# Hybrid tethered inspection quadcopter

**Who and why**
- A power utility buying by tender. Its crews inspect lines and substations, then keep watch over a site for hours.
- One craft must fly from a battery, or from power sent up a tether.

**Flying**
- Stay up on the full 100 m tether in a 10 m/s wind.
- Battery alone: 8 minutes' hover without the tether.
- If ground power fails: no break in flight, and 5 minutes to land with the whole tether hanging.
- Steady daylight and thermal pictures, aimed from 10° above the horizon to straight down, and 120° to each side.

**Size and mass**
- In flight, everything stays within a 1.4 m square pad.
- Folds without tools, propellers on, into a case 550 × 450 × 500 mm inside.
- At most 8 kg ready to fly, without the tether.

**Handling**
- The crew can disable the rotors from outside without reaching over them, whatever the autopilot does.
- Survives a landing with twice its weight on one corner.
- Works outdoors in sun, and gets home if caught in drizzle.
- A depot can replace a damaged arm with hand tools.

**Must fit our ground station**
- 400 V DC, up to 5 A.
- Tether of 12 g/m, ending in a sealed 600 V plug with leading earth and an interlock contact.
- Tether pull: 15 N steady, 85 N in a snag.

**Making**
- 200 a year.
- The maker is a small precision machining and sheet-metal shop. It cannot make carbon-fibre parts.

---

## What the craft has to lift

I budget 6.0 kg, but the pieces add up to about 6.9 kg, so I size with 6.9. That is 68 N, or 17 N per rotor. The tether adds 100 × 12 g = 1.2 kg. For the structure I take 36 N at each rotor, 25 N·m at each arm joint, 85 N on the tether eye, and 140 N (twice the weight) at one end of a landing skid.

## How large the rotors can be

Large, slow rotors save power, and the pad would allow 662 mm. Their arms would be 72 mm longer, though, and folded down with the same floor clearance they would need a craft about 515 mm high. The case allows 500.

I choose 560 mm rotors on a 900 mm motor diagonal. Neighbouring discs are 636 − 560 = 76 mm apart, and the discs fill a 1.2 m square.

Hover needs about 0.48 N·m per rotor, and 0.48 × (68 + 12 + 15) / 68 = 0.67 with tether and winch pull, before any wind. The bought 240 rpm/V motor set gives 9.55/240 = 0.04 N·m/A, so 18 A continuous gives 0.71 N·m. The peak is 0.95, twice the hover torque. Each rotor leans 2° about its arm. In hover that adds 17 × sin 2° × 0.45 = 0.27 N·m to each rotor's own yaw moment.

## Which way the arms fold

Arms that swing sideways towards each other would collide: the two hinges on each side are 209 mm apart in one line, and each arm reaches 331 mm past its hinge. Swung apart, they would span 871 mm. The arms therefore fold down, and their ends stop 22 mm above the floor.

The hinge lies 22 mm below the tube's axis, so thrust closes the joint. The design thrust, 36 N × 302 mm = 10.9 N·m, presses on two stop screws 32.5 mm above the pin with 335 N in all. The sprung latch on top carries only the arm's weight. Disc springs brake the hinge with 0.95 N·m. That slows a released arm but does not hold it level, since its tip alone makes 0.45 × 9.81 × 0.302 = 1.3 N·m.

The rotors hang under the arms. This leaves the tops free for antennas above the discs, and the folded blades lie on the inner side. The price is a disc that comes within about 310 mm of the ground.

## An arm that resonates

The arm is a 25.4 × 1 mm 6061 tube. Thrust bends it at the socket with 36 × 258 / 450 = 21 MPa, against about 97 in fatigue, so strength is no issue. Stiffness is: 3EI/L³ is 43 N/mm, which with about 0.45 kg at the tip gives 49 Hz, or 62 Hz if only the 258 mm outside the socket bends. The rotors turn at 52 to 73 Hz.

A 2 mm wall gives 65 to 83 Hz on the same sums, so it is still not surely clear of the band. A 35 mm tube would pass it, but needs a much larger socket and hinge on every arm. For now I keep the tube and reduce the excitation. Blades are paired to 2 g·mm, and set screws in the motor bell trim each rotor to 3 g·mm, about 0.3 N in hover.

The blades are injection-moulded in PBT-GF30, which stays stiff when damp. Each pivots on a 5 mm shoulder screw held in both hub and clamp plate. I estimate 24 mm of upward flap in the hardest manoeuvre, and a strike on the socket's clamp ear would bring the craft down. A 9.5 mm flange on the hub would leave only 3 mm between them, so the flange is 14.5 mm deep. At rest the blades pass 32 mm below the ear, which leaves 8 mm; folded, they lie 5 mm nearer the bay for it. A flap test must still show whether 8 mm is enough.

## Two supplies on one bus

The tether feeds a bought 1.8 kW converter, which makes 25 V. Hover with the whole tether takes 42 A, or 1,050 W. A 22.2 V, 8 Ah pack stands by behind its own ideal diode and takes over without switching. Using 80% of its 178 Wh gives 142 / 820 W = 10 minutes free, or 8 with the tether hanging.

Converter and pack sit behind the centre. Their moment, 0.75 × 87 + 1.1 × 45 = 115 kg·mm, roughly balances camera and radio ahead, 0.63 × 150 + 0.06 × 158 = 104.

The tether eye is at the centre of the tray. A snag bends the 50 mm strip of 1.9 mm sheet there with 85 × 124 / 4 = 2,635 N·mm, or 96 MPa across the eye's 4.5 mm hole. The 31 mm rails beside the tray's front window pass it on to the posts, with 21 N × 72 mm, or 82 MPa.

A latching button in the bay's right side, below the discs, opens a run line. That switches off every speed controller's gate drivers without the autopilot. The control receiver can open the same line.

## Keeping the picture steady

Three hollow-shaft motors turn the camera about yaw, roll and pitch. The 0.06 N·m roll motor could hold 0.63 kg even 9 mm out of balance. Four silicone balls of 1.8 N/mm carry 0.63 kg at 17 Hz, well below the rotors. Steel ties catch the gimbal if a ball pulls out. Hard stops protect the cable loom that runs through the shafts.

## Legs

One leaning strut on each side carries a skid. The worst landing puts 140 N at a skid's end, 187 mm from the strut, which is 26 N·m. With the strut's lean the total is 31 N·m at the bracket, or 189 MPa in a 15.875 × 1 mm 7075 tube, and at most 240 across its screw holes. The skid, 12.7 × 1 mm in the same alloy, sees 140 × 159 / 100 = 223 MPa where it leaves its tee.

## What 200 a year means for the pieces

Hub plates and tray are laser-cut 6061, 1.9 mm thick. The two hub plates stand 25 mm apart, so 25 N·m at a joint becomes a pair of 1,000 N forces in them. Lightly loaded plates are routed phenolic laminate. Joints, brackets and gimbal arms are milled 6061, drawn so that ordinary cutters reach their inside corners. Tubes are sawn, with 0.5 mm of end play wherever a screw or dowel sets their position.

The canopy is vacuum-formed ASA with 3° of draft. Tees, battery stops and the gimbal's pod are printed PA12, which needs no tool. Blades and rubber skid caps justify moulds, at 800 of each blade hand and 800 caps a year. Batteries, converter, avionics, cameras and gimbal motors are bought.

## Leads, assembly and service

Two power leads, a signal lead and a coax run through each arm, laid in waves as slack for the hinge. Each speed controller sits in the arm tip, directly above its motor.

The bay is built first. Then come the lower hub plate, gimbal, legs, upper plate, arms, autopilot deck, canopy, battery and propellers. The battery slides out backwards under a notch in the canopy. To change an arm, the depot removes canopy and deck, unplugs the leads and draws the hinge pin. A spare arm comes with its rotor already trimmed.

## Check against the brief

**Size and mass.** Pad: met, 1.2 m. Case: 472 × about 400 × 443 mm folded as drawn, to be checked with the parachute on. Mass: an estimated 6.9 kg as drawn, over my own budget, and to be weighed with the parachute, new motors and speed controllers. Folding without tools: met for arms and blades. Keeping the blades still in the case: missed, since they need a loose holder that keeps them 15° off the arm, clear of the bay's corner, and its shape is still to be worked out.

**Flight.** Tethered hover in wind: not shown. Before wind it takes 0.67 N·m of the 0.71, and at the 8 kg limit 0.48 × 105 / 68 = 0.74, so the stronger motors must give that and the wind's share continuously; then to be tested. Battery times: 10 and 8 minutes by calculation as drawn. At the 8 kg limit free hover takes 820 × (8 / 6.9)^1.5 = 1,024 W, which leaves 8.3 minutes, barely enough, so to be tested at the final mass. Changeover: to be tested.

**Picture.** Aim: met, with 150° of pan each way and pitch from 90° up to 130° down. The discs start about 12° above the horizon, so a wide view aimed 10° up shows them; the struts stand at 133° of pan, and the skids cross downward views to the side. Whether these may show is still to be asked of the buyer. Steadiness: to be tested.

**Handling.** Rotor disable: met, from the transmitter while the rotors turn, since the button means a reach under the discs. Corner landing: the tubes hold by calculation, with 240 MPa at most against a yield of about 500, the printed tees and the hub brackets are to be tested. Arm replacement: met. Sun and drizzle: to be tested. The bay is open, and a sealed tether inlet alone would leave the rest to the rain. So converter, battery, radio, rangefinder and button are ordered splashproof, to IPX4, and the circuit boards are coated.

**Ground station.** Plug: the inlet has the seal, 600 V rating, leading earth and interlock, but the buyer must still name the plug's make. Supply: the converter's full 1,800 W / 400 V is 4.5 A of the 5, before its losses and the tether's; these are to be worked out, and its limit lowered if they take more. Steady pull: met for strength, as 15 N is below the snag's 85, to be tested in flight with the stronger motors. Snag: met for the tray's strength, with 96 MPa against a yield of about 275, missed in flight, since 68 + 85 N exceeds the 4 × 33.6 N that the peak torque gives, so the craft is pulled down until the tether frees. It needs stronger, heavier rotor motors and speed controllers: at the 8 kg limit, (78.5 + 85) / 4 = 40.9 N takes 0.48 × 40.9 / 17 = 1.15 N·m, and steering more, against the 0.95 peak.

**Volume.** No piece is carbon fibre, but the formed, printed and moulded ones need outside suppliers. Whether the shop can machine 200 sets a year isn't shown: its hours are to be worked out, and nothing is costed.

**Weak spots still open.** The latch has no second catch, and needs one before release. The arms resonate within the rotor speeds: either their sway under the 0.3 N left is worked out and proves harmless, or they get the 35 mm tube.

**The gravest.** Losing one rotor means losing the craft, perhaps onto someone. It needs a parachute that also stops the rotors, within the 57 mm of case height and the 1.1 kg left, which the heavier motors and speed controllers share, and clear ground below where it flies too low for one.

**Next.** The stronger motors with their speed controllers, the parachute, the blade holder and the latch's second catch aren't in the model below yet, and all of them hold up its release, as do the flap test and the arms' resonance. The motors come first, because the flap must be measured at their full thrust; then I redo the sums for the new thrust and mass.

design.py (build123d, millimetres) builds the pieces and their assembly, and ends with product, the parts list, where each made piece names the folder of its shop programs. Its other words: bodies: what moves as one, the first standing still; joins: how the copies of a body hold; joints: a tree, each at 0 in the pose drawn; holds_by: the pair that keeps a setting, or hand, or load; stops: copies that meet at the end of a range; springs: their two ends; cables: drawn only; order: each copy with the way it comes from, and how far; show: about six seconds of the product at work; yearly: how many are made in a year; spec: the ratings, loads, sizes and flows of such a product; drives: what moves each axis; tools: tool points with their payload; balances: it walks, flies, swims or balances. Part 1 of 4:

FILE: design.py
"""Hybrid tethered inspection quadcopter: four folding arms with inverted rotors, an open power bay and a three-axis camera gimbal."""
import functools
import math
from collections import namedtuple

from build123d import *


def sin(degrees):
    return math.sin(math.radians(degrees))


def cos(degrees):
    return math.cos(math.radians(degrees))


def tan(degrees):
    return math.tan(math.radians(degrees))


def polar(radius, degrees):
    return radius * cos(degrees), radius * sin(degrees)


def circle_of(radius, count, first=0):
    return [polar(radius, first + k * 360 / count) for k in range(count)]


def corners(x, y, y0=0):
    return [(-x, y0 - y), (x, y0 - y), (x, y0 + y), (-x, y0 + y)]


UP, DOWN, RIGHT, LEFT, BACK, FRONT = (0, 0, 1), (0, 0, -1), (1, 0, 0), (-1, 0, 0), (0, 1, 0), (0, -1, 0)
SIDES = (-1, 1)
PITCH = {2: 0.4, 2.5: 0.45, 3: 0.5, 4: 0.7, 5: 0.8}  # ISO 261 coarse
CLEAR = {2: 2.4, 2.5: 2.9, 3: 3.4, 4: 4.5}  # ISO 273 medium
INSIDE_R = 2.1  # milled inside corners
LEAD_IN = 0.4
DOWEL_D, DOWEL_LENGTH = 3, 6  # ISO 2338; they locate the roots and clock the tips

# ---- Layout
ARM_Z = 375
ARM_ANGLES = (225, 315, 45, 135)  # front left, front right, rear right, rear left
SPINS = (1, -1, 1, -1)  # 1 is anticlockwise, seen from above
PROP_ANGLES = (71, -71, 76, -76)
BLADE_LAGS = ((-2.5, 0), (0, 0), (2.5, 0), (0, 0))
MOTOR_R, FOLD_R = 450, 148
CANT = 2  # each rotor leans about its arm, to help yaw

# ---- Folding joint; x runs outward from the hinge pin, z from the tube's axis
JOINT_HALF = 15
ROOT_LENGTH, ROOT_HEAD, ROOT_BOTTOM, ROOT_TOP = 51, 15, -16, 9
ROOT_SCREWS = [(x, side * 11.25) for x in (-46, -28) for side in SIDES]
ROOT_DOWELS = [(-37, side * 11.25) for side in SIDES]
ROOT_FORK, ROOT_FORK_END = 15, -22
ROOT_BORE, ROOT_BORE_Z = 20, -2.5  # an XT60 plug passes
HINGE_Z, HINGE_D, KNUCKLE_R, KNUCKLE_HALF, KNUCKLE_NECK = -22, 5, 5.5, 7, -14.5
HEEL, HEEL_REACH, HEEL_LAND, HEEL_T = 7, 12, 3, 4  # folded, the heel's land lies under the root, 10.5 from the pin: 50 N at the motor are 1440 N there; it hangs below the knuckle
HINGE_PLAY, HINGE_HEAD_D, HINGE_HEAD, HINGE_FLATS, HINGE_TAIL = 0.04, 7.5, 2, 6, 9.5
DISC_BORE, DISC_D, DISC_T, DISC_CONE, DISCS = 5.2, 10, 0.5, 0.06, 2  # DIN 2093 A 10, two nested pairs rim to rim, pressed by 0.38 in all: their 650 N brake the fold with 0.95 N m
BUSH_OD, BUSH_LENGTH, BUSH_FLANGE_D, BUSH_FLANGE = 7, 5, 11, 1  # wrapped bronze, good for 120 MPa: the pin's shoulder presses a flange with 27, the folded stop the bores with 36
BUSH_GRIP = 0.04  # sold oversize for a 7 H7 bore
FORK_HALF, FORK_PLAY = KNUCKLE_HALF + BUSH_FLANGE, 0.2
FOLD_RANGE, STOW_SKEW = 90, 15
STOP_SCREWS, STOP_GAP = [(side * 9.5, 10.5) for side in SIDES], 0.3  # y and z; thrust bears on these, and they set the latch's play
ROOT_BUSH, THROAT_BUSH, TIP_BUSH = (18, 18), (18, 4), (8.5, 4.5)  # bore and length of the liners in the cable holes
LATCH_Z, CATCH_X, PIVOT_X, LATCH_PIN_D, LUG_R, LUG_HALF = 20, -7, 14, 4, 4.5, 10
LATCH_HALF, LATCH_PLAY, LATCH_RANGE, LATCH_TAIL, LATCH_TOP, HOOK_DEPTH = 6, 0.2, 17, 47, 12, 3.5
SPRING_X, SPRING_D, SPRING_WIRE, SPRING_COILS, SPRING_FREE = 28, 7, 0.9, 7, 19.5  # 16 N as fitted, 7 N at the latch's tail
SPRING_SEAT_D, SPRING_LOW, SPRING_HIGH = 7.6, 14, 29
SOCKET_LENGTH, SOCKET_DEPTH, SOCKET_THROAT, JOINT_CHAMFER = 44, 40, 20, 4
SOCKET_SCREW_X, SOCKET_CLAMP, EAR_HALF, EAR_R = 26, (35, -18.5), 6, 3.5
SLIT, SLIT_SAW_D = 1.5, 40
SOCKET_SLIT = (36, -28)  # where the saw's centre stops
TUBE_D, TUBE_WALL, TUBE_LENGTH, BOND_GAP = 25.4, 1, 249, 0.1
END_PLAY = 0.5  # between a sawn tube's end and its seat's floor, where screws or a dowel locate it
SOCKET_FLOOR = SOCKET_LENGTH - SOCKET_DEPTH
TUBE_START = SOCKET_FLOOR + END_PLAY

# ---- Arm tip; x runs outward from the motor's axis
TIP_IN, TIP_OUT, TIP_HALF, TIP_HIGH, TIP_WALL = -46, 29, 17, 9, 2.5
SADDLE_FLOOR = FOLD_R + TUBE_START + TUBE_LENGTH + END_PLAY - MOTOR_R
SADDLE_END, SADDLE_GAP, SADDLE_CHAMFER, CAP_LIP = -78, 0.4, 6, -44.5
CAP_SCREWS = [(-71, side * 18.3) for side in SIDES]
CAP_EAR_HALF, CAP_EAR_OUT, CAP_EAR_TOP, SADDLE_EAR_BOTTOM = 6, 22, 4.5, -6
CLOCK_X = -63  # a dowel in the saddle enters the tube here, and sets the cant
TIP_ROOM_IN, TIP_ROOM_CORNER, TIP_WELL, TIP_CABLE_D, TIP_CABLE_Z, TIP_NOTCH = -43, 7.5, (-35, 20), 10, 2, 7
TIP_DRAINS = [(-31.5, side * 11) for side in SIDES]  # beside the motor
COVER_SCREWS = [(x, side * 13) for x in (-41, 25) for side in SIDES]
VENT_D, VENT_PITCH, VENT_ROWS = 3, 7, ((-32, 4, 8), (-28.5, -0.5, 7))  # first x, z, count
ESC_Z, ESC_ENDS, ESC_HALF, ESC_CORNER, BOARD_T = -3.5, (-41.5, 25), 13.5, 6, 1.6
ESC_SCREWS = [(-38.2, -6.3), (22.3, -6.7)]
ESC_SUPPLY = [(-30.5, -2.5), (-30.5, 2.5)]  # minus and plus
ESC_SIGNAL, WIRE_HOLE = (20.6, 0.5), 2.1
PAD_X, PAD_SIZE, PAD_T = -24.5, (6, 22), 4  # as sold: the board squeezes it by a quarter
TIP_PANEL, TIP_PANEL_DEEP = (26, 12), 0.8  # sunk in the outer end
COVER_T, COVER_LIP = 2, 1.2
POST_D, POST_TOP, POST_BORE, COLLAR_D, COLLAR_LOW, COLLAR_HIGH, POST_PLAY = 21, 80, 17.5, 25, 23, 39, 0.2
FOOT_TOP, FOOT_EDGE, FOOT_BORE, FOOT_DECK, POST_SCREW_Z = 35, 0.8, 14, 3, 28
SMA_D, SMA_PITCH, SMA_HOLE, SMA_THREAD, SMA_MATE, SMA_PANEL_NUT = 6.35, 0.706, 6.6, 11, 4.5, 1.7  # SMA bulkhead, 1/4-36
LEAD_HOLE, LEAD_WAY, LEAD_SLEEVE = 4.5, 5, 7  # for each phase pin's sleeve: the holes in motor base and tip block, and its length
PHASE_PIN_D, PHASE_PIN, PHASE_SOCKET_D, PHASE_SOCKET = 2, 15, 3.1, 5  # 2 mm bullet connector

# ---- Rotor motor; z runs from the mounting face
MOTOR_D, BASE_D, BASE_PLATE, BASE_RIM, BASE_RIM_BORE, BASE_EDGE = 57, 56, -4, -7.5, 53, 2.5
PILOT_D, PILOT_HIGH, PILOT_SEAT, BEARING_LAND_D = 16, 1.2, 1.5, 11.5
MOTOR_SCREWS = circle_of(12.5, 4, 45)  # four M3 on a circle of 25
BASE_VENTS, BASE_VENT_D, BASE_NOTCHES, BASE_NOTCH = circle_of(18.5, 12), 6.5, 6, 10
PHASE_LEADS = BASE_VENTS[5:8]
BEARING_BORE, BEARING_OD, BEARING_W, BEARING_RACE = 6, 13, 5, 8.2  # 686
BEARING_TOPS, NECK_END, NECK_D, NECK_SHOULDER_D = (-2.5, -13.5), -18.5, 18, 21
PRELOAD_BORE, PRELOAD_D, PRELOAD_T, PRELOAD_HIGH = 10, 12.6, 0.2, 0.8  # a wave spring, 1.2 high when free, lifts the upper outer ring with 15 N
STATOR_D, STATOR_TOP, STATOR_STACK, STATOR_SLOTS, POLES, AIR_GAP = 50, -8.5, 10, 24, 28, 0.3
RING_TOP, RING_BOTTOM, RING_BORE = -8, -20.5, 54.4
BELL_FACE, BELL_FACE_D, BELL_RIM, BELL_WEB, BELL_BOSS, BELL_BOSS_D = -25, 46, -23.5, -22, -19.3, 17
BELL_SPIGOT_BORE, BELL_NOSE_D = 51, 8
BELL_VENTS, BELL_VENT_D = circle_of(15.5, 6), 10
TRIM_HOLES, TRIM_LENGTH = circle_of(20, 6, 90), 3  # on the balancer, set screws of 2 g mm each are moved or added here; drawn in their neutral places
SHAFT_D, SHAFT_TOP, SHAFT_PILOT_D, SHAFT_END = 5.995, -2.6, 4, -29  # 6 g5: the inner rings slide on
SHAFT_HEAD_D, SHAFT_HEAD, SHAFT_SHOULDER, SHAFT_FILLET = 7, 1, BELL_FACE + 0.1, 0.5  # the bell hangs on this head
PROP_SCREWS = [(0, side * 6) for side in SIDES]  # two M3, 12 apart, round a pilot of 4

# ---- Folding propeller
# The arms' first bending mode, 49 to 62 Hz, lies among the rotor speeds, so each rotor is balanced to ISO 21940 G6.3: 3 g mm, or 0.35 N in hover
BLADE_MATCH, ROTOR_UNBALANCE = 2, 3  # g mm: between a pair's blades, and left in a whole rotor
PROP_R, BLADE_BOLT, BLADE_BOLT_D, BLADE_RANGE = 280, 17, 5, 90
HUB_FLANGE, HUB_END_R, HUB_BOSS, BOLT_SEAT_D, BOLT_SINK = 14.5, 7.5, (7, 10.5), 5.03, (9.4, 8.6)  # the flange holds the blades clear of the socket's ear when they flap
SHOULDER, SHOULDER_THREAD = 16, 8  # the blade bolt's shoulder bears in hub and plate, and its thread only keeps it in
SLIP_T, EYE_T, WAVE_HIGH, WAVE_T, PROP_PLATE_T = 1, 5.4, 0.7, 0.12, 1.9  # the wave washer, 1 high when free, presses with 20 N: 0.03 N m of friction, which hover overcomes at 0.2 degrees of lag
HUB_UNDER = BELL_FACE - HUB_FLANGE
HUB_BOTTOM = HUB_UNDER - 2 * SLIP_T - EYE_T - WAVE_HIGH
BLADE_Z = HUB_UNDER - SLIP_T - EYE_T / 2
EYE_R, NECK_HALF, NECK_LENGTH, BLADE_LAND, GATE_FLAT = 8, BLADE_BOLT - HUB_BOSS[0], 14, 0.9, 0.4
BLADE_INNER = [(28, 9, -9, 0, 5, 0), (40, 9.5, -9.5, 6, 6, 0), (54, 11, -12, 15, 6, 0), (66, 12, -19, 19, 5.6, 0), (77, 13, -32, 20, 5, 0)]
BLADE_OUTER = [BLADE_INNER[-1], (118, 13, -29, 14, 3.8, -0.5), (178, 11, -24, 10, 2.9, -1.5), (235, 9, -19, 7.5, 2.3, -2.7), (272, 7.5, -15, 6.5, 1.9, -3.5)]
BLADE_TIP = [BLADE_OUTER[-1], (276, 7.2, -9, 6.5, 1.7, -3.5), (PROP_R, 6, 0, 6.5, 1.4, -3.3)]

# ---- Hub
SHEET_T = 1.9
PLATE_T = 2
LOWER_TOP, UPPER_UNDER = ARM_Z + ROOT_BOTTOM, ARM_Z + ROOT_TOP
LOWER_UNDER, UPPER_TOP = LOWER_TOP - SHEET_T, UPPER_UNDER + SHEET_T
PLATE_R = 127  # where the plates end, along the arms
HUB_SPACERS = [(side * x, y) for x, y in ((20, -140), (29, 128)) for side in SIDES]
SPACER_D, CANOPY_POST = 6, 30
CANOPY_SCREWS = corners(99, 57)
POWER_HALF, POWER_CORNER, POWER_TONGUE, POWER_LIFT = 45, 13, (32, 95), 8
POWER_SCREWS = [(39.5, 0), (0, 66), (-39.5, 0), (0, -39.5)]
POWER_Z = LOWER_TOP + POWER_LIFT
POWER_INLETS, INLET_HOLE = [[(side * 16 + pole * 7, 89) for pole in SIDES] for side in SIDES], 3.8  # plus and minus of the battery and of the converter
SUPPLY_SOCKETS = [Pos(-12, 144, LOWER_TOP), Pos(46, 112, LOWER_TOP) * Rot(0, 0, -90)]  # theirs, facing down in the open behind the pack and beside it
SUPPLY_SIZE, SUPPLY_SCREWS, SUPPLY_PITCH, SUPPLY_GRIP = (24, 12), [(side * 15.5, 0) for side in SIDES], 11, 23
OUTLET_R, XT60_PITCH, SIGNAL_AT, KILL_AT = 61.5, 7.2, (36, -3.6), (0, 37)  # each arm's XT60 and signal socket, and the kill line's socket
MONITOR_AT = (4, -32.5)  # the socket for the pack's voltage and its top-up switch
EDGE_SOCKETS = {"radio": (-POWER_HALF, 12), "gimbal": (-POWER_HALF, -15), "range": (POWER_HALF, 21), "payload": (POWER_HALF, 11), "button": (POWER_HALF, -11)}
MAIN_GROMMET, MAIN_GROMMET_SIZE = (0, -82), (25, 19, 31)  # hole, bore, flange
SIDE_GROMMETS, SIDE_GROMMET_SIZE = [(-82, -42), (78, -42)], (20, 15, 25)
DECK_DAMPERS = corners(20, 58)
Ball = namedtuple("Ball", "d wall neck collar")  # a hollow damper of soft silicone, buttoned into both plates and drawn under its load
DECK_BALL = Ball(14, 0.8, 6, 8)  # 0.6 N/mm: 0.1 kg swings at 25 Hz upright and 15 Hz sideways, against 50 Hz and more from the rotors
GIMBAL_BALL = Ball(16, 1.5, 7, 10)  # 1.8 N/mm: 0.6 kg swings at 17 Hz and 11 Hz
DAMPER_H, BALL_LIP, BALL_HEAD, BALL_NECK_WALL = 10, 1, 2, 1.5
DECK_UNDER = UPPER_TOP + DAMPER_H
HATCH = [(30, -47, 5), (47, -64, 5), (64, -47, 5), (56, -32, 8)]  # one quarter; its corners open over the arms' plugs
PILOT_SIZE, PILOT_SCREWS = (44, 70, 15), corners(15.25, 15.25)  # flight controller, M3 on a 30.5 square
GNSS_Y, GNSS_LIFT, GNSS_D, GNSS_H, GNSS_SCREWS = -120, 30, 50, 16, [(side * 15, 0) for side in SIDES]  # high in the nose, far from the supply leads
RECEIVER_Y, RECEIVER_SIZE, RECEIVER_SCREWS = 98, (46, 28, 11), [(side * 17, 0) for side in SIDES]
COAX_XS, COAX_SOCKET = (-7, 7), (4, 3)  # MMCX jacks on radio and receiver

# ---- Canopy
CANOPY_RIM, CANOPY_WALL, CANOPY_EDGE_R, CANOPY_DRAFT = 351, 1.5, 7, 3
TIER_HALF, TIER_R, TIER_EDGE_R = 110, 132, 4
TIER_TOP = LOWER_TOP + CANOPY_POST + CANOPY_WALL
FLANK_ANGLES = (20, 30, 25, 50)  # from the nose aft
# height, nose, nose half width, end of the nose's flank, half width, end of the side, end of the rear flank, tail
DOME = [(CANOPY_RIM, 186, 38, 118, 89, 80, 142, 165), (399, 183.5, 36, 118, 86.5, 80, 141, 162.5), (426, 168, 30, 110, 75, 82, 133, 152), (443, 130, 20, 87, 57, 80, 110, 129)]
ARM_NOTCH_HALF, ARM_NOTCH_TOP = JOINT_HALF + 1, UPPER_TOP + 0.5
TAIL_NOTCH_Y, TAIL_NOTCH_HALF, TAIL_NOTCH_TOP = 163, 38, 357  # a pack up to 55 thick comes out under it, over the rear stop

# ---- Landing gear; z runs up the strut from the skid's axis
TRACK, LEG_LEAN = 448, 21
STRUT_D, SKID_D, LEG_WALL = 15.875, 12.7, 1
STRUT_LOW, STRUT_HIGH, SKID_LENGTH = 8, 361.5, 374
STRUT_SEAT_D, STRUT_SEAT_END = 16.05, STRUT_HIGH + END_PLAY  # takes drawn tube up to 0.1 oversize
SKID_CAP_D, SKID_CAP_LENGTH, SKID_CAP_DEPTH, SKID_CAP_R, SKID_CAP_GRIP = 24, 19, 13, 5, 0.6
TEE_D, TEE_HIGH, TEE_SKID_D, TEE_LENGTH, TEE_SCREW_Z, TEE_SEAT, TEE_PLAY = 22, 36, 17.5, 56, 26, 10.25, 0.3
GUSSET_T, GUSSET_TOP = 6, 21  # fore and aft of the tee's socket
STRUT_SCREW_Z, STRUT_SCREW_HOLE = 350, 3.1  # a cross screw clocks the strut in its bracket
BRACKET_LOW, BRACKET_HALF, BRACKET_FLANGE, BRACKET_WIDE, BRACKET_ENDS = 328, 10.5, 5, 18.5, (74, 104)
BRACKET_SCREWS = [(x, side * 14.5) for x in (79, 99) for side in SIDES]
RIB_HALF, RIB_FLANGE, RIB_HIGH, RIB_EAR = 4, 4, UPPER_UNDER - LOWER_TOP, 13  # the rib over each bracket shares the leg's moment between both plates
RIB_SCREWS = [(x, 0) for x in (79, 89, 99)]
BRACKET_CLAMP, BRACKET_SLIT = (-14.5, 335), (-23.5, 334)

# ---- Bay
BAY_POSTS, BAY_POST_D = corners(62, 100), 9.525
BAY_HIGH, STANDOFF_HIGH = 105, 62
TRAY_TOP, SHELF_TOP = LOWER_UNDER - BAY_HIGH, LOWER_UNDER - STANDOFF_HIGH
TRAY_UNDER, SHELF_UNDER = TRAY_TOP - SHEET_T, SHELF_TOP - PLATE_T
SIDE_X, SIDE_HALF, SIDE_CORNER, TAB_YS, TAB, TAB_PLAY, TAB_RELIEF = 62, 86, 12, (-55, 55), 16, 0.3, 1.3
CLAMP_HIGH, CLAMP_HALF, CLAMP_ENDS, CLAMP_SCREW_X, CLAMP_FOOT_X, CLAMP_SLIT = 12, 7, (-13, 12), 8.3, -9.5, 2.2
STANDOFFS, STANDOFF_D = [(side * 29, -157) for side in SIDES], 7.938
RADIO_Y, RADIO_SIZE, RADIO_SCREWS = -158, (48, 64, 12), corners(18, 26)
BUTTON_AT, BUTTON_HOLE = (-15, 23), 12.2  # in the right side panel, reached from below the rotors
BATTERY_Y, BATTERY_SIZE = 45, (66, 165, 50)
GRIP_X, GRIP_SIZE = 24, (10, 150, 1)  # rubber strips under the pack
END_STOP, END_STOP_SCREWS = (30, 8, 5), [(side * 10, 0) for side in SIDES]
BATTERY_ROOM = 7  # between the stops, for a long or swollen pack; the straps press it on the rubber strips
END_STOP_YS = [BATTERY_Y + side * (BATTERY_SIZE[1] + END_STOP[1] + BATTERY_ROOM) / 2 for side in SIDES]
BATTERY_Z = SHELF_TOP + GRIP_SIZE[2]
STRAP_YS, STRAP_W, STRAP_T = (45, 115), 20, 1.2
SHELF_WAY, SHELF_WAY_W = (-44, -125), 10  # an open notch for the gimbal's leads
CONVERTER_Y, CONVERTER_SIZE, CONVERTER_SCREWS, INLET_Y = 87, (96, 150, 36), corners(40, 60), -50
INLET_D, INLET_BORE, INLET_CLEAR = 24, 18, 30  # the tether's socket
RANGER_Y, RANGER_SIZE, RANGER_SCREWS = 173, (35, 21, 13), [(side * 14, 0) for side in SIDES]  # at the tail, where its beam misses the tether
WHIP_AT, WHIP_FEED_Y, PAYLOAD_SOCKET = (83, -100), -144, (-54, -86)  # the payload socket opens to the left, at the tray's edge

# ---- Gimbal; sizes run from where its three axes meet
GIMBAL_Y, GIMBAL_Z = -150, TRAY_TOP - 69
GIMBAL_DAMPERS = corners(40, 40)
GIMBAL_PLATE_Z = TRAY_TOP + DAMPER_H - GIMBAL_Z
Servo = namedtuple("Servo", "d high screw case_screws bell_screws thread bore pilot")
BIG_SERVO = Servo(35, 18, 2.5, circle_of(9.5, 4, 45), circle_of(8, 4, 45), 4, 6, 0)  # yaw and roll
SMALL_SERVO = Servo(27, 10, 2, circle_of(8, 3), circle_of(8, 3, 90), 2.5, 5, 1)  # pitch; a pilot on each face keeps it in line with the idler
YAW_TOP, YAW_ARM_T, YAW_ARM_HALF, YAW_BEND = GIMBAL_PLATE_Z - BIG_SERVO.high, 6, 5, 22
YOKE_BACK, YOKE_T, YOKE_HALF, CHEEK_R, CHEEK_T = 53, 6, 7, 14, 4
YAW_ARM_BACK = YOKE_BACK + BIG_SERVO.high + YAW_ARM_T
WAY_D, GROOVE_W, GROOVE_DEEP, GROOVE_SAW_D = 8, 5, 2.5, 16  # cable way
LOOM_BUSH = (7, 2)  # bore and length
HEAD_HALF, HEAD_DEEP, HEAD_HIGH, HEAD_CORNER, HEAD_EDGE, HEAD_WALL = 37.5, 36, 32, 16, 6, 2
HEAD_SPLIT, HEAD_LIP, HEAD_LIP_T, FACE_T = -22, 7, 3, 3.5
HEAD_SCREWS = [(-18.5, side * 10) for side in SIDES]  # y and z
CHEEK_IN = HEAD_HALF + SMALL_SERVO.high
YOKE_OUTER = [(CHEEK_IN + CHEEK_T, 20, 12), (45.5, 43, 12), (35, YOKE_BACK, 12)]
YOKE_INNER = [(32.5, YOKE_BACK - YOKE_T, 8), (40.7, 40, 8), (CHEEK_IN, 18, 8)]
PANEL_SIZE, PANEL_DEEP = (62, 30), 1
DAY_X, DAY_WINDOW, DAY_PANE = -14, (30, 21), (34, 25)
HEAT_X, HEAT_WINDOW_D, HEAT_PANE_D, PANE_T, HEAT_BEZEL = 17, 16, 20, 1, 1
DAY_SCREWS = [(DAY_X + side * 9, side * 9) for side in SIDES]  # x and z
HEAT_SCREWS = [(HEAT_X + side * 8, side * 8) for side in SIDES]
HEAT_STANDOFF = 25
VIDEO_SCREWS = [(DAY_X, y) for y in (-6, 22)]
IDLER_LENGTH, IDLER_R = 8.8, 10.4
IDLER_SCREWS = circle_of(IDLER_R, 3, 30)
IDLER_PIN, IDLER_PIN_D, IDLER_PIN_SEAT_D = 10, 5.99, 6.01  # a stub axle, 6 g6: it slides through the cheek and into the bearing
AXLE_FLANGE_D, AXLE_FLANGE, AXLE_SCREWS = 16, 1.5, circle_of(5.7, 3, 90)  # its flange lies flush in the cheek
POD_D, POD_HIGH, POD_WALL, POD_SCREWS = 42, 16, 1.6, circle_of(21, 3, 90)
POD_ENTRY, POD_ENTRY_Z, POD_ENTRY_D = 150, 10, 7  # for the leads
LAMP_Z, LAMP_D, LAMP_LENGTH, LAMP_HEAD = 8.5, 3, 4, (3.8, 0.8)  # a light pipe in the pod's front, before the controller's status lamp
POD_BOARD_Z, POD_BOARD_D, POD_BOARD_SCREWS = 5, 34, circle_of(13, 2)
YAW_RANGE, ROLL_RANGE, PITCH_UP, PITCH_DOWN = 150, 85, 90, 130
YAW_STOP_R, YAW_STOP_HIGH = 26, 25  # a post that the yaw arm's neck meets
ROLL_STOP_Z, ROLL_STOP_D, ROLL_STOP_LENGTH = 24, 4, 20  # a dowel in the yaw arm
ROLL_PINS, ROLL_PIN_D, ROLL_PIN_LENGTH = [(side * 23.6, -4.6) for side in SIDES], 2.5, 10  # x and z of the yoke's pins that meet it
PITCH_SLOT, PITCH_SLOT_W, PITCH_SLOT_DEEP = (PITCH_UP + PITCH_DOWN) // 2 + 3, 2.5, 3.2  # to each side of the idler hub's top, for a screw in the yoke
PITCH_MIDDLE = (PITCH_DOWN - PITCH_UP) // 2  # that screw stands so far ahead of the top


# ---- Holes: each list is cut in its piece, and read by the programs and by the screws' places
Bore = namedtuple("Bore", "kind at into d depth through lead")


def drilled(at, into, d, depth, through=True, lead=0):
    return Bore("drill", at, into, d, depth, through, lead)


def tapped(at, into, d, depth, through=False):
    return Bore("tap", at, into, d, depth, through, 0)


def reamed(at, into, d, depth, lead=LEAD_IN, through=True):
    return Bore("ream", at, into, d, depth, through, lead)


def sunk(at, into, d, depth, lead=0):
    return Bore("sink", at, into, d, depth, False, lead)


def across_slit(x, z, half, slit):
    """For a clamp's screw: clear on the near side of the slit, tapped on the far side."""
    return [drilled((x, half, z), FRONT, CLEAR[3], half - slit / 2, False), tapped((x, 0, z), FRONT, 3, half, True)]


def core_of(hole):
    """Diameter and depth of the drilled hole under a thread."""
    return hole.d - PITCH[hole.d], hole.depth + (0 if hole.through else 3 * PITCH[hole.d])


def passing(places, screw, z=PLATE_T, depth=PLATE_T, shift=0):
    return [drilled((x, y + shift, z), DOWN, CLEAR[screw], depth) for x, y in places]


def buttoned(places, ball, shift=0):
    return [drilled((x, y + shift, PLATE_T), DOWN, ball.neck, PLATE_T) for x, y in places]


def turned_by(place, degrees):
    return place[0] * cos(degrees) - place[1] * sin(degrees), place[0] * sin(degrees) + place[1] * cos(degrees)


PRESS = 0.02  # holes for dowels are reamed this much under
PIN_SEAT_D = BEARING_BORE - 0.03  # grips a shaft that slides in a bearing
ROOT_HOLES = [
    *[tapped((x, y, z), way, 3, 7.5) for z, way in ((ROOT_TOP, DOWN), (ROOT_BOTTOM, UP)) for x, y in ROOT_SCREWS],
    *[reamed((x, y, ROOT_BOTTOM), UP, DOWEL_D - PRESS, DOWEL_LENGTH - SHEET_T, 0.2, False) for x, y in ROOT_DOWELS],
    reamed((0, -JOINT_HALF, HINGE_Z), BACK, HINGE_HEAD_D, JOINT_HALF - KNUCKLE_HALF), reamed((0, -JOINT_HALF, HINGE_Z), BACK, HINGE_D, 2 * JOINT_HALF, 0),
    reamed((CATCH_X, LUG_HALF, LATCH_Z), FRONT, LATCH_PIN_D - PRESS, 2 * LUG_HALF),
    *[tapped((-STOP_GAP, y, z), LEFT, 4, 9.5) for y, z in STOP_SCREWS],
    sunk((-STOP_GAP, 0, ROOT_BORE_Z), LEFT, ROOT_BORE, -ROOT_FORK_END + ROOT_FORK / 2, 2 * LEAD_IN)]
SOCKET_HOLES = [
    reamed((0, KNUCKLE_HALF, HINGE_Z), FRONT, BUSH_OD, 2 * KNUCKLE_HALF),
    reamed((PIVOT_X, LUG_HALF, LATCH_Z), FRONT, LATCH_PIN_D - PRESS, 2 * LUG_HALF),
    *across_slit(*SOCKET_CLAMP, EAR_HALF, SLIT)]
TUBE_SCREW_HOLES = [tapped((SOCKET_SCREW_X, side * JOINT_HALF, 0), (0, -side, 0), 2, 3, True) for side in SIDES]
LATCH_HOLES = [reamed((0, LATCH_HALF, 0), FRONT, LATCH_PIN_D + 0.03, 2 * LATCH_HALF)]
CLOCK_WAYS = [Vector(0, sin(CANT), side * cos(CANT)) for side in SIDES]  # one for each hand of cant: the tube is turned over to choose
TUBE_HOLES = [
    *[drilled((SOCKET_SCREW_X - TUBE_START, side * TUBE_D / 2, 0), (0, -side, 0), 2.1, 2 * TUBE_WALL) for side in SIDES],
    *[reamed(tuple(Vector(MOTOR_R + CLOCK_X - FOLD_R - TUBE_START, 0, 0) + way * TUBE_D / 2), tuple(-way), DOWEL_D + 0.03, 2 * TUBE_WALL, 0) for way in CLOCK_WAYS]]
TIP_FLOOR = TIP_WALL - TIP_HIGH
TIP_HOLES = [
    *passing(MOTOR_SCREWS, 3, TIP_FLOOR, TIP_WALL),
    *[drilled((x, y, TIP_FLOOR), DOWN, LEAD_WAY, TIP_WALL) for x, y in PHASE_LEADS],
    *[drilled((x, y, TIP_FLOOR), DOWN, VENT_D, TIP_WALL) for x, y in TIP_DRAINS],
    reamed((CLOCK_X, 0, -JOINT_HALF), UP, DOWEL_D - PRESS, 3, 0.2),
    *[tapped((x, y, TIP_HIGH), DOWN, 2.5, 6) for x, y in COVER_SCREWS],
    *[tapped((x, y, ESC_Z), DOWN, 2, ESC_Z + TIP_HIGH, True) for x, y in ESC_SCREWS],
    *[tapped((x, y, -SADDLE_GAP), DOWN, 3, -SADDLE_GAP - SADDLE_EAR_BOTTOM, True) for x, y in CAP_SCREWS],
    drilled((SADDLE_FLOOR, 0, TIP_CABLE_Z), RIGHT, TIP_CABLE_D, TIP_ROOM_IN - SADDLE_FLOOR),
    *[drilled((first + k * VENT_PITCH, side * TIP_HALF, z), (0, -side, 0), VENT_D, TIP_WALL + 0.5) for side in SIDES for first, z, count in VENT_ROWS for k in range(count)]]
CAP_HOLES = passing(CAP_SCREWS, 3, CAP_EAR_TOP, CAP_EAR_TOP - SADDLE_GAP)
POST_SCREW_WAYS = [(x, y, 0) for x, y in circle_of(1, 4, 45)]
POST_HOLES = [drilled((x * COLLAR_D / 2, y * COLLAR_D / 2, POST_SCREW_Z), (-x, -y, 0), CLEAR[3], 3) for x, y, _ in POST_SCREW_WAYS]
FOOT_HOLES = [tapped((x * POST_D / 2, y * POST_D / 2, POST_SCREW_Z), (-x, -y, 0), 3, (POST_D - FOOT_BORE) / 2 + 0.5, True) for x, y, _ in POST_SCREW_WAYS]
COVER_HOLES = [
    *passing(COVER_SCREWS, 2.5, TIP_HIGH + COVER_T, COVER_T + COVER_LIP),
    drilled((0, 0, FOOT_TOP), DOWN, SMA_HOLE, FOOT_DECK), sunk((0, 0, TIP_HIGH), UP, FOOT_BORE, FOOT_TOP - FOOT_DECK - TIP_HIGH, LEAD_IN)]
BASE_HOLES = [
    *[tapped((x, y, BASE_PLATE), UP, 3, -BASE_PLATE, True) for x, y in MOTOR_SCREWS],
    *[drilled((x, y, BASE_PLATE), UP, LEAD_HOLE if (x, y) in PHASE_LEADS else BASE_VENT_D, -BASE_PLATE) for x, y in BASE_VENTS]]
BELL_HOLES = [
    *[tapped((x, y, BELL_BOSS), DOWN, 3, BELL_BOSS - BELL_FACE, True) for x, y in PROP_SCREWS],
    *[tapped((x, y, BELL_WEB), DOWN, 3, BELL_WEB - BELL_FACE, True) for x, y in TRIM_HOLES],
    *[drilled((x, y, BELL_WEB), DOWN, BELL_VENT_D, BELL_WEB - BELL_FACE) for x, y in BELL_VENTS]]
SHAFT_HOLES = [tapped((0, 0, SHAFT_TOP), DOWN, 3, 6.5)]
BLADE_BOLTS = [(side * BLADE_BOLT, 0) for side in (1, -1)]
HUB_HOLES = [
    *[drilled((x, y, HUB_BOTTOM), UP, CLEAR[3], BELL_FACE - HUB_BOTTOM) for x, y in PROP_SCREWS],
    *[sunk((x, y, BELL_FACE), DOWN, *BOLT_SINK) for x, y in BLADE_BOLTS],
    *[reamed((x, y, BELL_FACE), DOWN, BOLT_SEAT_D, HUB_FLANGE, 0) for x, y in BLADE_BOLTS],
    reamed((0, 0, BELL_FACE), DOWN, SHAFT_PILOT_D + 0.03, BELL_FACE - HUB_BOTTOM)]
PROP_PLATE_HOLES = [reamed((x, y, PROP_PLATE_T), DOWN, BOLT_SEAT_D, PROP_PLATE_T, 0) for x, y in BLADE_BOLTS]
EYE_HOLES = [reamed((0, 0, EYE_T / 2), DOWN, BOLT_SEAT_D, EYE_T, 0)]  # a close fit, so that the blade doesn't rock on its bolt

LEG = Location((TRACK / 2, 0, SKID_CAP_D / 2), (0, -LEG_LEAN, 0))


def on_leg(x, y, z):
    """A point of the craft, seen from the right leg."""
    return tuple((LEG.inverse() * Pos(x, y, z)).position)


BRACKET_HOLES = [
    *[tapped(on_leg(x, y, LOWER_UNDER), (-sin(LEG_LEAN), 0, -cos(LEG_LEAN)), 3, BRACKET_FLANGE, True) for x, y in BRACKET_SCREWS],
    drilled((0, BRACKET_HALF, STRUT_SCREW_Z), FRONT, STRUT_SCREW_HOLE, 2 * BRACKET_HALF),
    *across_slit(*BRACKET_CLAMP, EAR_HALF, SLIT)]
RIB_HOLES = [*passing(BRACKET_SCREWS, 3, RIB_FLANGE, RIB_FLANGE), *[tapped((x, y, RIB_HIGH), DOWN, 3, 7.5) for x, y in RIB_SCREWS]]
STRUT_HOLES = [drilled((0, -STRUT_D / 2, z), BACK, STRUT_SCREW_HOLE, STRUT_D) for z in (TEE_SCREW_Z, STRUT_SCREW_Z)]
BAY_POST_HOLES = [tapped((0, 0, 0), UP, 4, 10), tapped((0, 0, BAY_HIGH), DOWN, 4, 10)]
STANDOFF_HOLES = [tapped((0, 0, 0), UP, 3, 8), tapped((0, 0, STANDOFF_HIGH), DOWN, 3, 8)]
CLAMP_HOLES = [
    tapped((CLAMP_FOOT_X, 0, 0), UP, 3, CLAMP_HIGH, True),
    *across_slit(CLAMP_SCREW_X, CLAMP_HIGH / 2, CLAMP_HALF, CLAMP_SLIT),
    reamed((0, 0, 0), UP, BAY_POST_D + 0.03, CLAMP_HIGH)]
ROOT_PLACES, DOWEL_PLACES = ([turned_by((FOLD_R + x, y), angle) for angle in ARM_ANGLES for x, y in places] for places in (ROOT_SCREWS, ROOT_DOWELS))
BRACKET_PLACES, RIB_PLACES = ([(side * x, side * y) for side in (1, -1) for x, y in screws] for screws in (BRACKET_SCREWS, RIB_SCREWS))
CLAMP_FEET = [(x + math.copysign(1, x) * CLAMP_FOOT_X, y) for x, y in BAY_POSTS]
SUPPLY_PLACES = [tuple((socket * Pos(x, y)).position)[:2] for socket in SUPPLY_SOCKETS for x, y in SUPPLY_SCREWS]
LOWER_DOWEL_HOLES = [drilled((x, y, SHEET_T), DOWN, DOWEL_D + 0.1, SHEET_T) for x, y in DOWEL_PLACES]  # with room for the pitch of a root's two dowels
LOWER_HOLES = [*passing(ROOT_PLACES + BRACKET_PLACES + HUB_SPACERS + CANOPY_SCREWS + POWER_SCREWS + STANDOFFS + SUPPLY_PLACES, 3), *passing(BAY_POSTS, 4), *LOWER_DOWEL_HOLES]
UPPER_HOLES = [*passing(ROOT_PLACES + RIB_PLACES + HUB_SPACERS, 3), *buttoned(DECK_DAMPERS, DECK_BALL), *passing(GNSS_SCREWS, 3, shift=GNSS_Y), *passing(RECEIVER_SCREWS, 3, shift=RECEIVER_Y)]
DECK_HOLES = [*passing(PILOT_SCREWS, 3), *buttoned(DECK_DAMPERS, DECK_BALL)]
END_STOP_PLACES = [(x, y + at) for at in END_STOP_YS for x, y in END_STOP_SCREWS]
SHELF_HOLES = [*passing(CLAMP_FEET + STANDOFFS, 3), *passing(RADIO_SCREWS, 3, shift=RADIO_Y), *passing(END_STOP_PLACES, 2)]
TRAY_HOLES = [
    *passing(BAY_POSTS + [(0, 0)], 4), *passing(CONVERTER_SCREWS, 3, shift=CONVERTER_Y), *buttoned(GIMBAL_DAMPERS, GIMBAL_BALL, GIMBAL_Y),
    *passing(RANGER_SCREWS, 3, shift=RANGER_Y), *passing([PAYLOAD_SOCKET], 3)]
GIMBAL_PLATE_HOLES = [*buttoned(GIMBAL_DAMPERS, GIMBAL_BALL), *passing([(0, -YAW_STOP_R)], 3), *passing(BIG_SERVO.case_screws, 2.5), *passing(POD_SCREWS, 2)]
CANOPY_HOLES = [drilled((x, y, TIER_TOP), DOWN, 3.8, CANOPY_WALL) for x, y in CANOPY_SCREWS]
HEAD_SINK = {2: (4.3, 2), 2.5: (5.2, 1.8)}  # counterbores, across and deep
YAW_UNDER = YAW_TOP - YAW_ARM_T
YAW_ARM_HOLES = [
    *[sunk((x, y, YAW_UNDER), UP, *HEAD_SINK[2.5]) for x, y in BIG_SERVO.bell_screws],
    *[drilled((x, y, YAW_UNDER), UP, CLEAR[2.5], YAW_ARM_T) for x, y in BIG_SERVO.bell_screws],
    *[sunk((x, YAW_ARM_BACK, z), FRONT, *HEAD_SINK[2.5]) for x, z in BIG_SERVO.case_screws],
    *[drilled((x, YAW_ARM_BACK, z), FRONT, CLEAR[2.5], YAW_ARM_T) for x, z in BIG_SERVO.case_screws],
    drilled((0, 0, YAW_UNDER), UP, WAY_D, YAW_ARM_T), drilled((0, YAW_ARM_BACK, 0), FRONT, WAY_D, YAW_ARM_T),
    reamed((0, YAW_ARM_BACK, ROLL_STOP_Z), FRONT, ROLL_STOP_D - PRESS, YAW_ARM_T, 0)]
AXLE_FLOOR = AXLE_FLANGE - CHEEK_IN - CHEEK_T
YOKE_HOLES = [
    *[sunk((x, YOKE_BACK - YOKE_T, z), BACK, *HEAD_SINK[2.5]) for x, z in BIG_SERVO.bell_screws],
    *[drilled((x, YOKE_BACK - YOKE_T, z), BACK, CLEAR[2.5], YOKE_T) for x, z in BIG_SERVO.bell_screws],
    drilled((0, YOKE_BACK - YOKE_T, 0), BACK, WAY_D, YOKE_T),
    *[reamed((x, YOKE_BACK, z), FRONT, ROLL_PIN_D - PRESS, YOKE_T, 0.2) for x, z in ROLL_PINS],
    *[sunk((CHEEK_IN + CHEEK_T, -y, z), LEFT, *HEAD_SINK[2]) for y, z in SMALL_SERVO.case_screws],
    *[drilled((CHEEK_IN + CHEEK_T, -y, z), LEFT, CLEAR[2], CHEEK_T) for y, z in SMALL_SERVO.case_screws],
    reamed((CHEEK_IN + CHEEK_T, 0, 0), LEFT, WAY_D, CHEEK_T),
    sunk((-CHEEK_IN - CHEEK_T, 0, 0), RIGHT, AXLE_FLANGE_D + 0.5, AXLE_FLANGE), reamed((AXLE_FLOOR, 0, 0), RIGHT, IDLER_PIN_SEAT_D, CHEEK_T - AXLE_FLANGE),
    *[tapped((AXLE_FLOOR, y, z), RIGHT, 2, CHEEK_T - AXLE_FLANGE, True) for y, z in AXLE_SCREWS],
    tapped((-CHEEK_IN - CHEEK_T, *polar(IDLER_R, 90 + PITCH_MIDDLE)), RIGHT, 2, CHEEK_T, True)]
AXLE_HOLES = passing(AXLE_SCREWS, 2, IDLER_PIN, AXLE_FLANGE)
HEAD_BACK_HOLES = [
    *[drilled((x, HEAD_DEEP, z), FRONT, CLEAR[2], HEAD_WALL) for x, z in DAY_SCREWS + HEAT_SCREWS],
    *[drilled((side * HEAD_HALF, y, z), (-side, 0, 0), CLEAR[2], HEAD_WALL) for side in SIDES for y, z in HEAD_SCREWS],
    *[drilled((HEAD_HALF, y, z), LEFT, CLEAR[2], HEAD_WALL) for y, z in SMALL_SERVO.bell_screws],
    *[drilled((-HEAD_HALF, y, z), RIGHT, 4.5, HEAD_WALL) for y, z in SMALL_SERVO.bell_screws],  # the driver's way to the pitch motor's screws
    *[tapped((-HEAD_HALF, y, z), RIGHT, 2, HEAD_WALL, True) for y, z in IDLER_SCREWS],
    *[reamed((side * HEAD_HALF, 0, 0), (-side, 0, 0), WAY_D, HEAD_WALL) for side in SIDES]]
LIP_HALF = HEAD_HALF - HEAD_WALL - 0.1
HEAD_FRONT_HOLES = [tapped((side * LIP_HALF, y, z), (-side, 0, 0), 2, HEAD_LIP_T, True) for side in SIDES for y, z in HEAD_SCREWS]
IDLER_SINK = IDLER_LENGTH - 3
IDLER_HOLES = [
    *[sunk((x, y, IDLER_LENGTH), DOWN, HEAD_SINK[2][0] - 0.2, IDLER_SINK) for x, y in IDLER_SCREWS],
    *[drilled((x, y, IDLER_LENGTH), DOWN, CLEAR[2], IDLER_LENGTH) for x, y in IDLER_SCREWS]]


# ---- Drawing helpers
STANDING = (Align.CENTER, Align.CENTER, Align.MIN)


def belt(wheels):
    """A face bounded like a belt that runs anticlockwise round wheels (x, y, radius); a negative radius is a hollow, none a corner."""
    wheels = [(Vector(w[0], w[1]), w[2] if len(w) > 2 else 0) for w in wheels]
    runs = []
    for (a, ra), (b, rb) in zip(wheels, wheels[1:] + wheels[:1]):
        way = (b - a).normalized().rotate(Axis.Z, -math.degrees(math.asin((rb - ra) / (b - a).length)))
        out = Vector(way.Y, -way.X)
        runs.append((a + out * ra, b + out * rb, way))
    edges = []
    for (start, end, way), following in zip(runs, runs[1:] + runs[:1]):
        edges.append(Edge.make_line(start, end))
        if (following[0] - end).length > 1e-6:
            edges.append(Edge.make_tangent_arc(end, way, following[0]))
    return Face(Wire(edges))


def outline(points):
    """A face through corners (x, y, radius), anticlockwise."""
    wheels = []
    for before, here, after in zip(points[-1:] + points, points, points[1:] + points[:1]):
        radius, corner = here[2] if len(here) > 2 else 0, Vector(*here[:2])
        a, b = (Vector(*before[:2]) - corner).normalized(), (Vector(*after[:2]) - corner).normalized()
        centre = corner + (a + b).normalized() * (radius / sin(a.get_angle(b) / 2)) if radius else corner
        wheels.append((centre.X, centre.Y, math.copysign(radius, b.cross(a).Z)))
    return belt(wheels)


def both_sides(half):
    """The right half of an outline, front to rear, and its mirror image."""
    return half + [(-x, *rest) for x, *rest in reversed(half)]


def both_edges(half):
    """The near half of an outline, inboard to outboard, and its mirror image."""
    return half + [(x, -y, *rest) for x, y, *rest in reversed(half)]


def facing(at, way):
    return Plane(origin=at, z_dir=way).location


def cut_holes(holes):
    patterns = {}
    for hole in holes:
        patterns.setdefault(hole._replace(at=None, into=None), []).append(facing(hole.at, hole.into))
    for hole, places in patterns.items():
        with Locations(*places):
            Cylinder(hole.d / 2, hole.depth, align=STANDING, mode=Mode.SUBTRACT)
            if hole.kind == "tap" and not hole.through:
                Cylinder(core_of(hole)[0] / 2, core_of(hole)[1], align=STANDING, mode=Mode.SUBTRACT)
            if hole.kind == "ream" and not hole.through:
                Cylinder(round(hole.d - 0.2, 1) / 2, hole.depth + 0.7, align=STANDING, mode=Mode.SUBTRACT)
            if hole.lead:
                Cone(hole.d / 2 + hole.lead, hole.d / 2 - hole.lead, 2 * hole.lead, align=STANDING, mode=Mode.SUBTRACT)


def cut_seat(at, into, d, depth, lead=LEAD_IN):
    """A flat-bottomed bore with its lead-in."""
    cut_holes([drilled(at, into, d, depth, False, lead)])


def slab(face, plane, low, high, mode=Mode.ADD):
    """A face, laid on a plane and extruded between two heights."""
    extrude(plane.offset(low) * face, amount=high - low, dir=plane.z_dir, mode=mode)


def block(x, y, z, mode=Mode.ADD):
    with Locations((sum(x) / 2, sum(y) / 2, sum(z) / 2)):
        Box(abs(x[1] - x[0]), abs(y[1] - y[0]), abs(z[1] - z[0]), mode=mode)


def rod(d, low, high, places=((0, 0),), mode=Mode.ADD):
    with Locations(*[(x, y, min(low, high)) for x, y in places]):
        Cylinder(d / 2, abs(high - low), align=STANDING, mode=mode)


def turned(profile):
    """A profile of (radius, z, corner radius), anticlockwise, revolved about z."""
    revolve(Plane.XZ * outline(profile), Axis.Z)


def pad(width, height, radius, x=0, y=0):
    return outline([(x + u, y + v, radius) for u, v in corners(width / 2, height / 2)])


def hexagon(across):
    return outline(circle_of(across / 2 / cos(30), 6))


def octagon(half, corner):
    return outline(both_sides([(half - corner, -half), (half, corner - half), (half, half - corner), (half - corner, half)]))


def cut_slit(centre, away):
    """The cut of a slitting saw in the plane y = 0, which comes in along the direction opposite to away."""
    x, z = centre
    slab(belt([(x, z, SLIT_SAW_D / 2), (x + away[0] * SLIT_SAW_D, z + away[1] * SLIT_SAW_D, SLIT_SAW_D / 2)]), Plane.XZ, -SLIT / 2, SLIT / 2, Mode.SUBTRACT)


def lug(x):
    """A latch pin's lug, on top of the joint."""
    foot = JOINT_HALF + INSIDE_R
    return belt([(x + 7, JOINT_HALF - 1), (x + 7, JOINT_HALF), (x + 6.9, foot, -INSIDE_R), (x, LATCH_Z, LUG_R), (x - 6.9, foot, -INSIDE_R), (x - 7, JOINT_HALF), (x - 7, JOINT_HALF - 1)])

# ---- Folding joint
def make_arm_root():
    with BuildPart() as root:
        slab(belt([(-ROOT_LENGTH, ROOT_BOTTOM), (-ROOT_HEAD - 1, ROOT_BOTTOM - 5, -5), (0, HINGE_Z, KNUCKLE_R), (INSIDE_R - STOP_GAP, KNUCKLE_NECK, -INSIDE_R), (-STOP_GAP, JOINT_HALF),
                   (-ROOT_HEAD, JOINT_HALF), (-ROOT_HEAD - INSIDE_R, ROOT_TOP + INSIDE_R, -INSIDE_R), (-ROOT_LENGTH, ROOT_TOP)]), Plane.XZ, -JOINT_HALF, JOINT_HALF)
        slab(lug(CATCH_X), Plane.XZ, -LUG_HALF, LUG_HALF)
        block((-STOP_GAP, 0), (-LUG_HALF, LUG_HALF), (0, LATCH_Z), Mode.SUBTRACT)
        block((-ROOT_HEAD, 0), (-LATCH_HALF - LATCH_PLAY, LATCH_HALF + LATCH_PLAY), (JOINT_HALF, LATCH_Z + 2 * LUG_R), Mode.SUBTRACT)
        slab(pad(2 * ROOT_HEAD + 4, 2 * FORK_HALF + FORK_PLAY, 5, 0, -FORK_PLAY / 2), Plane.XY, HINGE_Z - HEEL, HINGE_Z + HEEL, Mode.SUBTRACT)  # between the hinge's cheeks; the heel stops on its floor
        slab(belt([(-ROOT_LENGTH, 0, ROOT_FORK / 2), (ROOT_FORK_END - ROOT_FORK / 2, 0, ROOT_FORK / 2)]), Plane.XY, ROOT_BOTTOM, ROOT_TOP, Mode.SUBTRACT)
        cut_holes(ROOT_HOLES)
    return root.part


def make_arm_socket():
    under, heel_z, (ear_x, ear_z) = -JOINT_HALF, HINGE_Z - HEEL_REACH, SOCKET_CLAMP
    with BuildPart() as socket:
        slab(octagon(JOINT_HALF, JOINT_CHAMFER), Plane.YZ, 0, SOCKET_LENGTH)
        slab(outline([(0, under), (1.5, under), (0, under + 1.5)]), Plane.XZ, -JOINT_HALF, JOINT_HALF, Mode.SUBTRACT)  # clears the root's cheeks
        slab(belt([(0, under + 2), (-INSIDE_R, KNUCKLE_NECK, -INSIDE_R), (0, HINGE_Z, KNUCKLE_R), (-HEEL, heel_z + HEEL_LAND), (-HEEL, heel_z), (HEEL_T - HEEL - 1, heel_z + 1, 1),
                   (0, HINGE_Z, KNUCKLE_R), (15, under - 5, -5), (16, under), (16, under + 2)]), Plane.XZ, -KNUCKLE_HALF, KNUCKLE_HALF)  # knuckle and heel
        slab(belt([(ear_x - 8, under + 1), (ear_x - 8, under), (ear_x - 7, under - INSIDE_R, -INSIDE_R), (ear_x, ear_z, EAR_R), (ear_x + 7, under - INSIDE_R, -INSIDE_R), (ear_x + 8, under),
                   (ear_x + 8, under + 1)]), Plane.XZ, -EAR_HALF, EAR_HALF)
        slab(lug(PIVOT_X), Plane.XZ, -LUG_HALF, LUG_HALF)
        block((0, SOCKET_LENGTH), (-LATCH_HALF - LATCH_PLAY, LATCH_HALF + LATCH_PLAY), (JOINT_HALF, LATCH_Z + 2 * LUG_R), Mode.SUBTRACT)
        rod(SPRING_SEAT_D, SPRING_LOW, JOINT_HALF, [(SPRING_X, 0)], Mode.SUBTRACT)
        cut_seat((SOCKET_LENGTH, 0, 0), LEFT, TUBE_D + BOND_GAP, SOCKET_DEPTH)
        cut_seat((SOCKET_FLOOR, 0, 0), LEFT, SOCKET_THROAT, SOCKET_FLOOR, 0)
        cut_slit(SOCKET_SLIT, (1, 0))
        cut_holes(SOCKET_HOLES + TUBE_SCREW_HOLES)
    return socket.part


def make_latch():
    """A rocker on the socket: the spring under its tail keeps the hook down behind the root's pin, whose pull passes through the pivot."""
    pin, face, floor, throat = CATCH_X - PIVOT_X, CATCH_X - PIVOT_X - LATCH_PIN_D / 2, JOINT_HALF - LATCH_Z, LATCH_PIN_D / 2 + 1
    foot = [turned_by((x, floor), LATCH_RANGE) for x in (24, 29)]  # lies flat on the socket when the hook is clear
    with BuildPart() as latch:
        slab(outline([(face - 1.3, -HOOK_DEPTH, 0.5), (face, -HOOK_DEPTH, 0.3), (face, throat, INSIDE_R), (pin + 4, throat, INSIDE_R), (-13, floor, 1), (-10, floor, 1), (3.6, floor + 0.3, 4.6),
                      (7, 5, 3), (21, 5, INSIDE_R), (*foot[0], 0.5), (*foot[1], 0.5), (33, 7.5, 5), (LATCH_TAIL, 9, 1), (LATCH_TAIL, LATCH_TOP - 0.5, 1), (38, LATCH_TOP - 1, 30), (10, LATCH_TOP, 30),
                      (-15, LATCH_TOP, 20), (face - 1, LATCH_TOP - 2, 4), (face - 7.5, 1.5, 2)]), Plane.XZ, -LATCH_HALF, LATCH_HALF)
        rod(SPRING_SEAT_D, 0, SPRING_HIGH - LATCH_Z, [(SPRING_X - PIVOT_X, 0)], Mode.SUBTRACT)
        cut_holes(LATCH_HOLES)
    return latch.part


def make_latch_spring():
    with BuildPart() as spring:
        rod(SPRING_D, 0, SPRING_HIGH - SPRING_LOW)
        rod(SPRING_D - 2 * SPRING_WIRE, 0, SPRING_HIGH - SPRING_LOW, mode=Mode.SUBTRACT)
    return spring.part


HINGE_SHOULDER, HINGE_THREAD, HINGE_END = JOINT_HALF - FORK_HALF, 2 * JOINT_HALF, 2 * JOINT_HALF + HINGE_TAIL


def make_hinge_pin():
    """Its shoulder passes one cheek and presses the knuckle's bushes against the other."""
    r, head = (HINGE_D - HINGE_PLAY) / 2, (HINGE_HEAD_D - HINGE_PLAY) / 2
    with BuildPart() as pin:
        turned([(0, -HINGE_HEAD), (head - LEAD_IN, -HINGE_HEAD), (head, LEAD_IN - HINGE_HEAD), (head, HINGE_SHOULDER), (r, HINGE_SHOULDER), (r, HINGE_END - 0.6), (r - 0.6, HINGE_END), (0, HINGE_END)])
        for side in SIDES:  # for a spanner
            block((-head, head), (side * HINGE_FLATS / 2, side * HINGE_HEAD_D), (-HINGE_HEAD, 0), Mode.SUBTRACT)
    return pin.part


def make_arm_tube():
    with BuildPart() as tube:
        with BuildSketch(Plane.YZ):
            Circle(TUBE_D / 2)
            Circle(TUBE_D / 2 - TUBE_WALL, mode=Mode.SUBTRACT)
        extrude(amount=TUBE_LENGTH)
        cut_holes(TUBE_HOLES)
    return tube.part


# ---- Arm tip
def clamp_ears():
    x = CAP_SCREWS[0][0]
    return outline(both_edges([(SADDLE_END, -CAP_EAR_OUT, 3), (x + CAP_EAR_HALF, -CAP_EAR_OUT, 3), (x + CAP_EAR_HALF, -JOINT_HALF, 3.5), (x + 2 * CAP_EAR_HALF, -JOINT_HALF)]))


def tip_room(inset=0):
    low, high, half, cut = TIP_ROOM_IN + inset, TIP_OUT - TIP_WALL - inset, TIP_HALF - TIP_WALL - inset, TIP_ROOM_CORNER
    return outline(both_edges([(low, cut - half, 3.5), (low + cut, -half, 3.5), (high - cut, -half, 3.5), (high, cut - half, 3.5)]))


def make_tip_block():
    with BuildPart() as tip:
        slab(octagon(JOINT_HALF, SADDLE_CHAMFER), Plane.YZ, SADDLE_END, TIP_IN)
        slab(clamp_ears(), Plane.XY, SADDLE_EAR_BOTTOM, 0)
        block((SADDLE_END, SADDLE_FLOOR), (-CAP_EAR_OUT, CAP_EAR_OUT), (-SADDLE_GAP, JOINT_HALF), Mode.SUBTRACT)
        block((SADDLE_FLOOR, TIP_IN), (-TIP_HALF, TIP_HALF), (TIP_HIGH, JOINT_HALF), Mode.SUBTRACT)
        slab(outline(both_edges([(SADDLE_FLOOR, -JOINT_HALF), (TIP_IN - 1, -JOINT_HALF, 3.3), (TIP_IN + 1.5, -TIP_HALF, 1.5), (TIP_OUT, -TIP_HALF, 1.5)])), Plane.XY, -TIP_HIGH, TIP_HIGH)
        cut_seat((SADDLE_END, 0, 0), RIGHT, TUBE_D, SADDLE_FLOOR - SADDLE_END)
        slab(tip_room(), Plane.XY, ESC_Z, TIP_HIGH, Mode.SUBTRACT)
        slab(pad(TIP_WELL[1] - TIP_WELL[0], 2 * (TIP_HALF - TIP_WALL), 3.5, sum(TIP_WELL) / 2), Plane.XY, TIP_FLOOR, ESC_Z, Mode.SUBTRACT)
        block((SADDLE_FLOOR, TIP_ROOM_IN), (-TIP_NOTCH / 2, TIP_NOTCH / 2), (TIP_CABLE_Z, TIP_HIGH), Mode.SUBTRACT)  # the leads are laid in through this, with their plugs on
        cut_seat((0, 0, -TIP_HIGH), UP, PILOT_D, PILOT_SEAT)  # blind: it roofs the motor's bearings
        slab(pad(*TIP_PANEL, 3.5), Plane.YZ, TIP_OUT - TIP_PANEL_DEEP, TIP_OUT, Mode.SUBTRACT)
        cut_holes(TIP_HOLES)
    return tip.part


def make_tip_cap():
    with BuildPart() as cap:
        slab(octagon(JOINT_HALF, SADDLE_CHAMFER), Plane.YZ, SADDLE_END, CAP_LIP)
        slab(clamp_ears(), Plane.XY, 0, CAP_EAR_TOP)
        block((SADDLE_END, CAP_LIP), (-CAP_EAR_OUT, CAP_EAR_OUT), (-JOINT_HALF, SADDLE_GAP), Mode.SUBTRACT)
        block((SADDLE_FLOOR - 0.3, CAP_LIP), (-TIP_HALF, TIP_HALF), (0, TIP_HIGH + COVER_T + 0.5), Mode.SUBTRACT)  # its lip roofs the tube's end
        cut_seat((SADDLE_END, 0, 0), RIGHT, TUBE_D, SADDLE_FLOOR - SADDLE_END)
        cut_holes(CAP_HOLES)
    return cap.part


def make_tip_cover():
    top = TIP_HIGH + COVER_T
    with BuildPart() as cover:
        slab(outline(both_edges([(SADDLE_FLOOR + 0.3, -JOINT_HALF), (TIP_IN + 1.5, -TIP_HALF), (TIP_OUT, -TIP_HALF, 1.5)])), Plane.XY, TIP_HIGH, top)
        slab(tip_room(0.3) - tip_room(1.8), Plane.XY, TIP_HIGH - COVER_LIP, TIP_HIGH)
        rod(POST_D, top, FOOT_TOP)  # the post's foot
        chamfer(cover.edges().sort_by(Axis.Z)[-1], FOOT_EDGE)
        cut_holes(COVER_HOLES + FOOT_HOLES)
    return cover.part


POST_ROOF, POST_EDGE = 2, 1.5
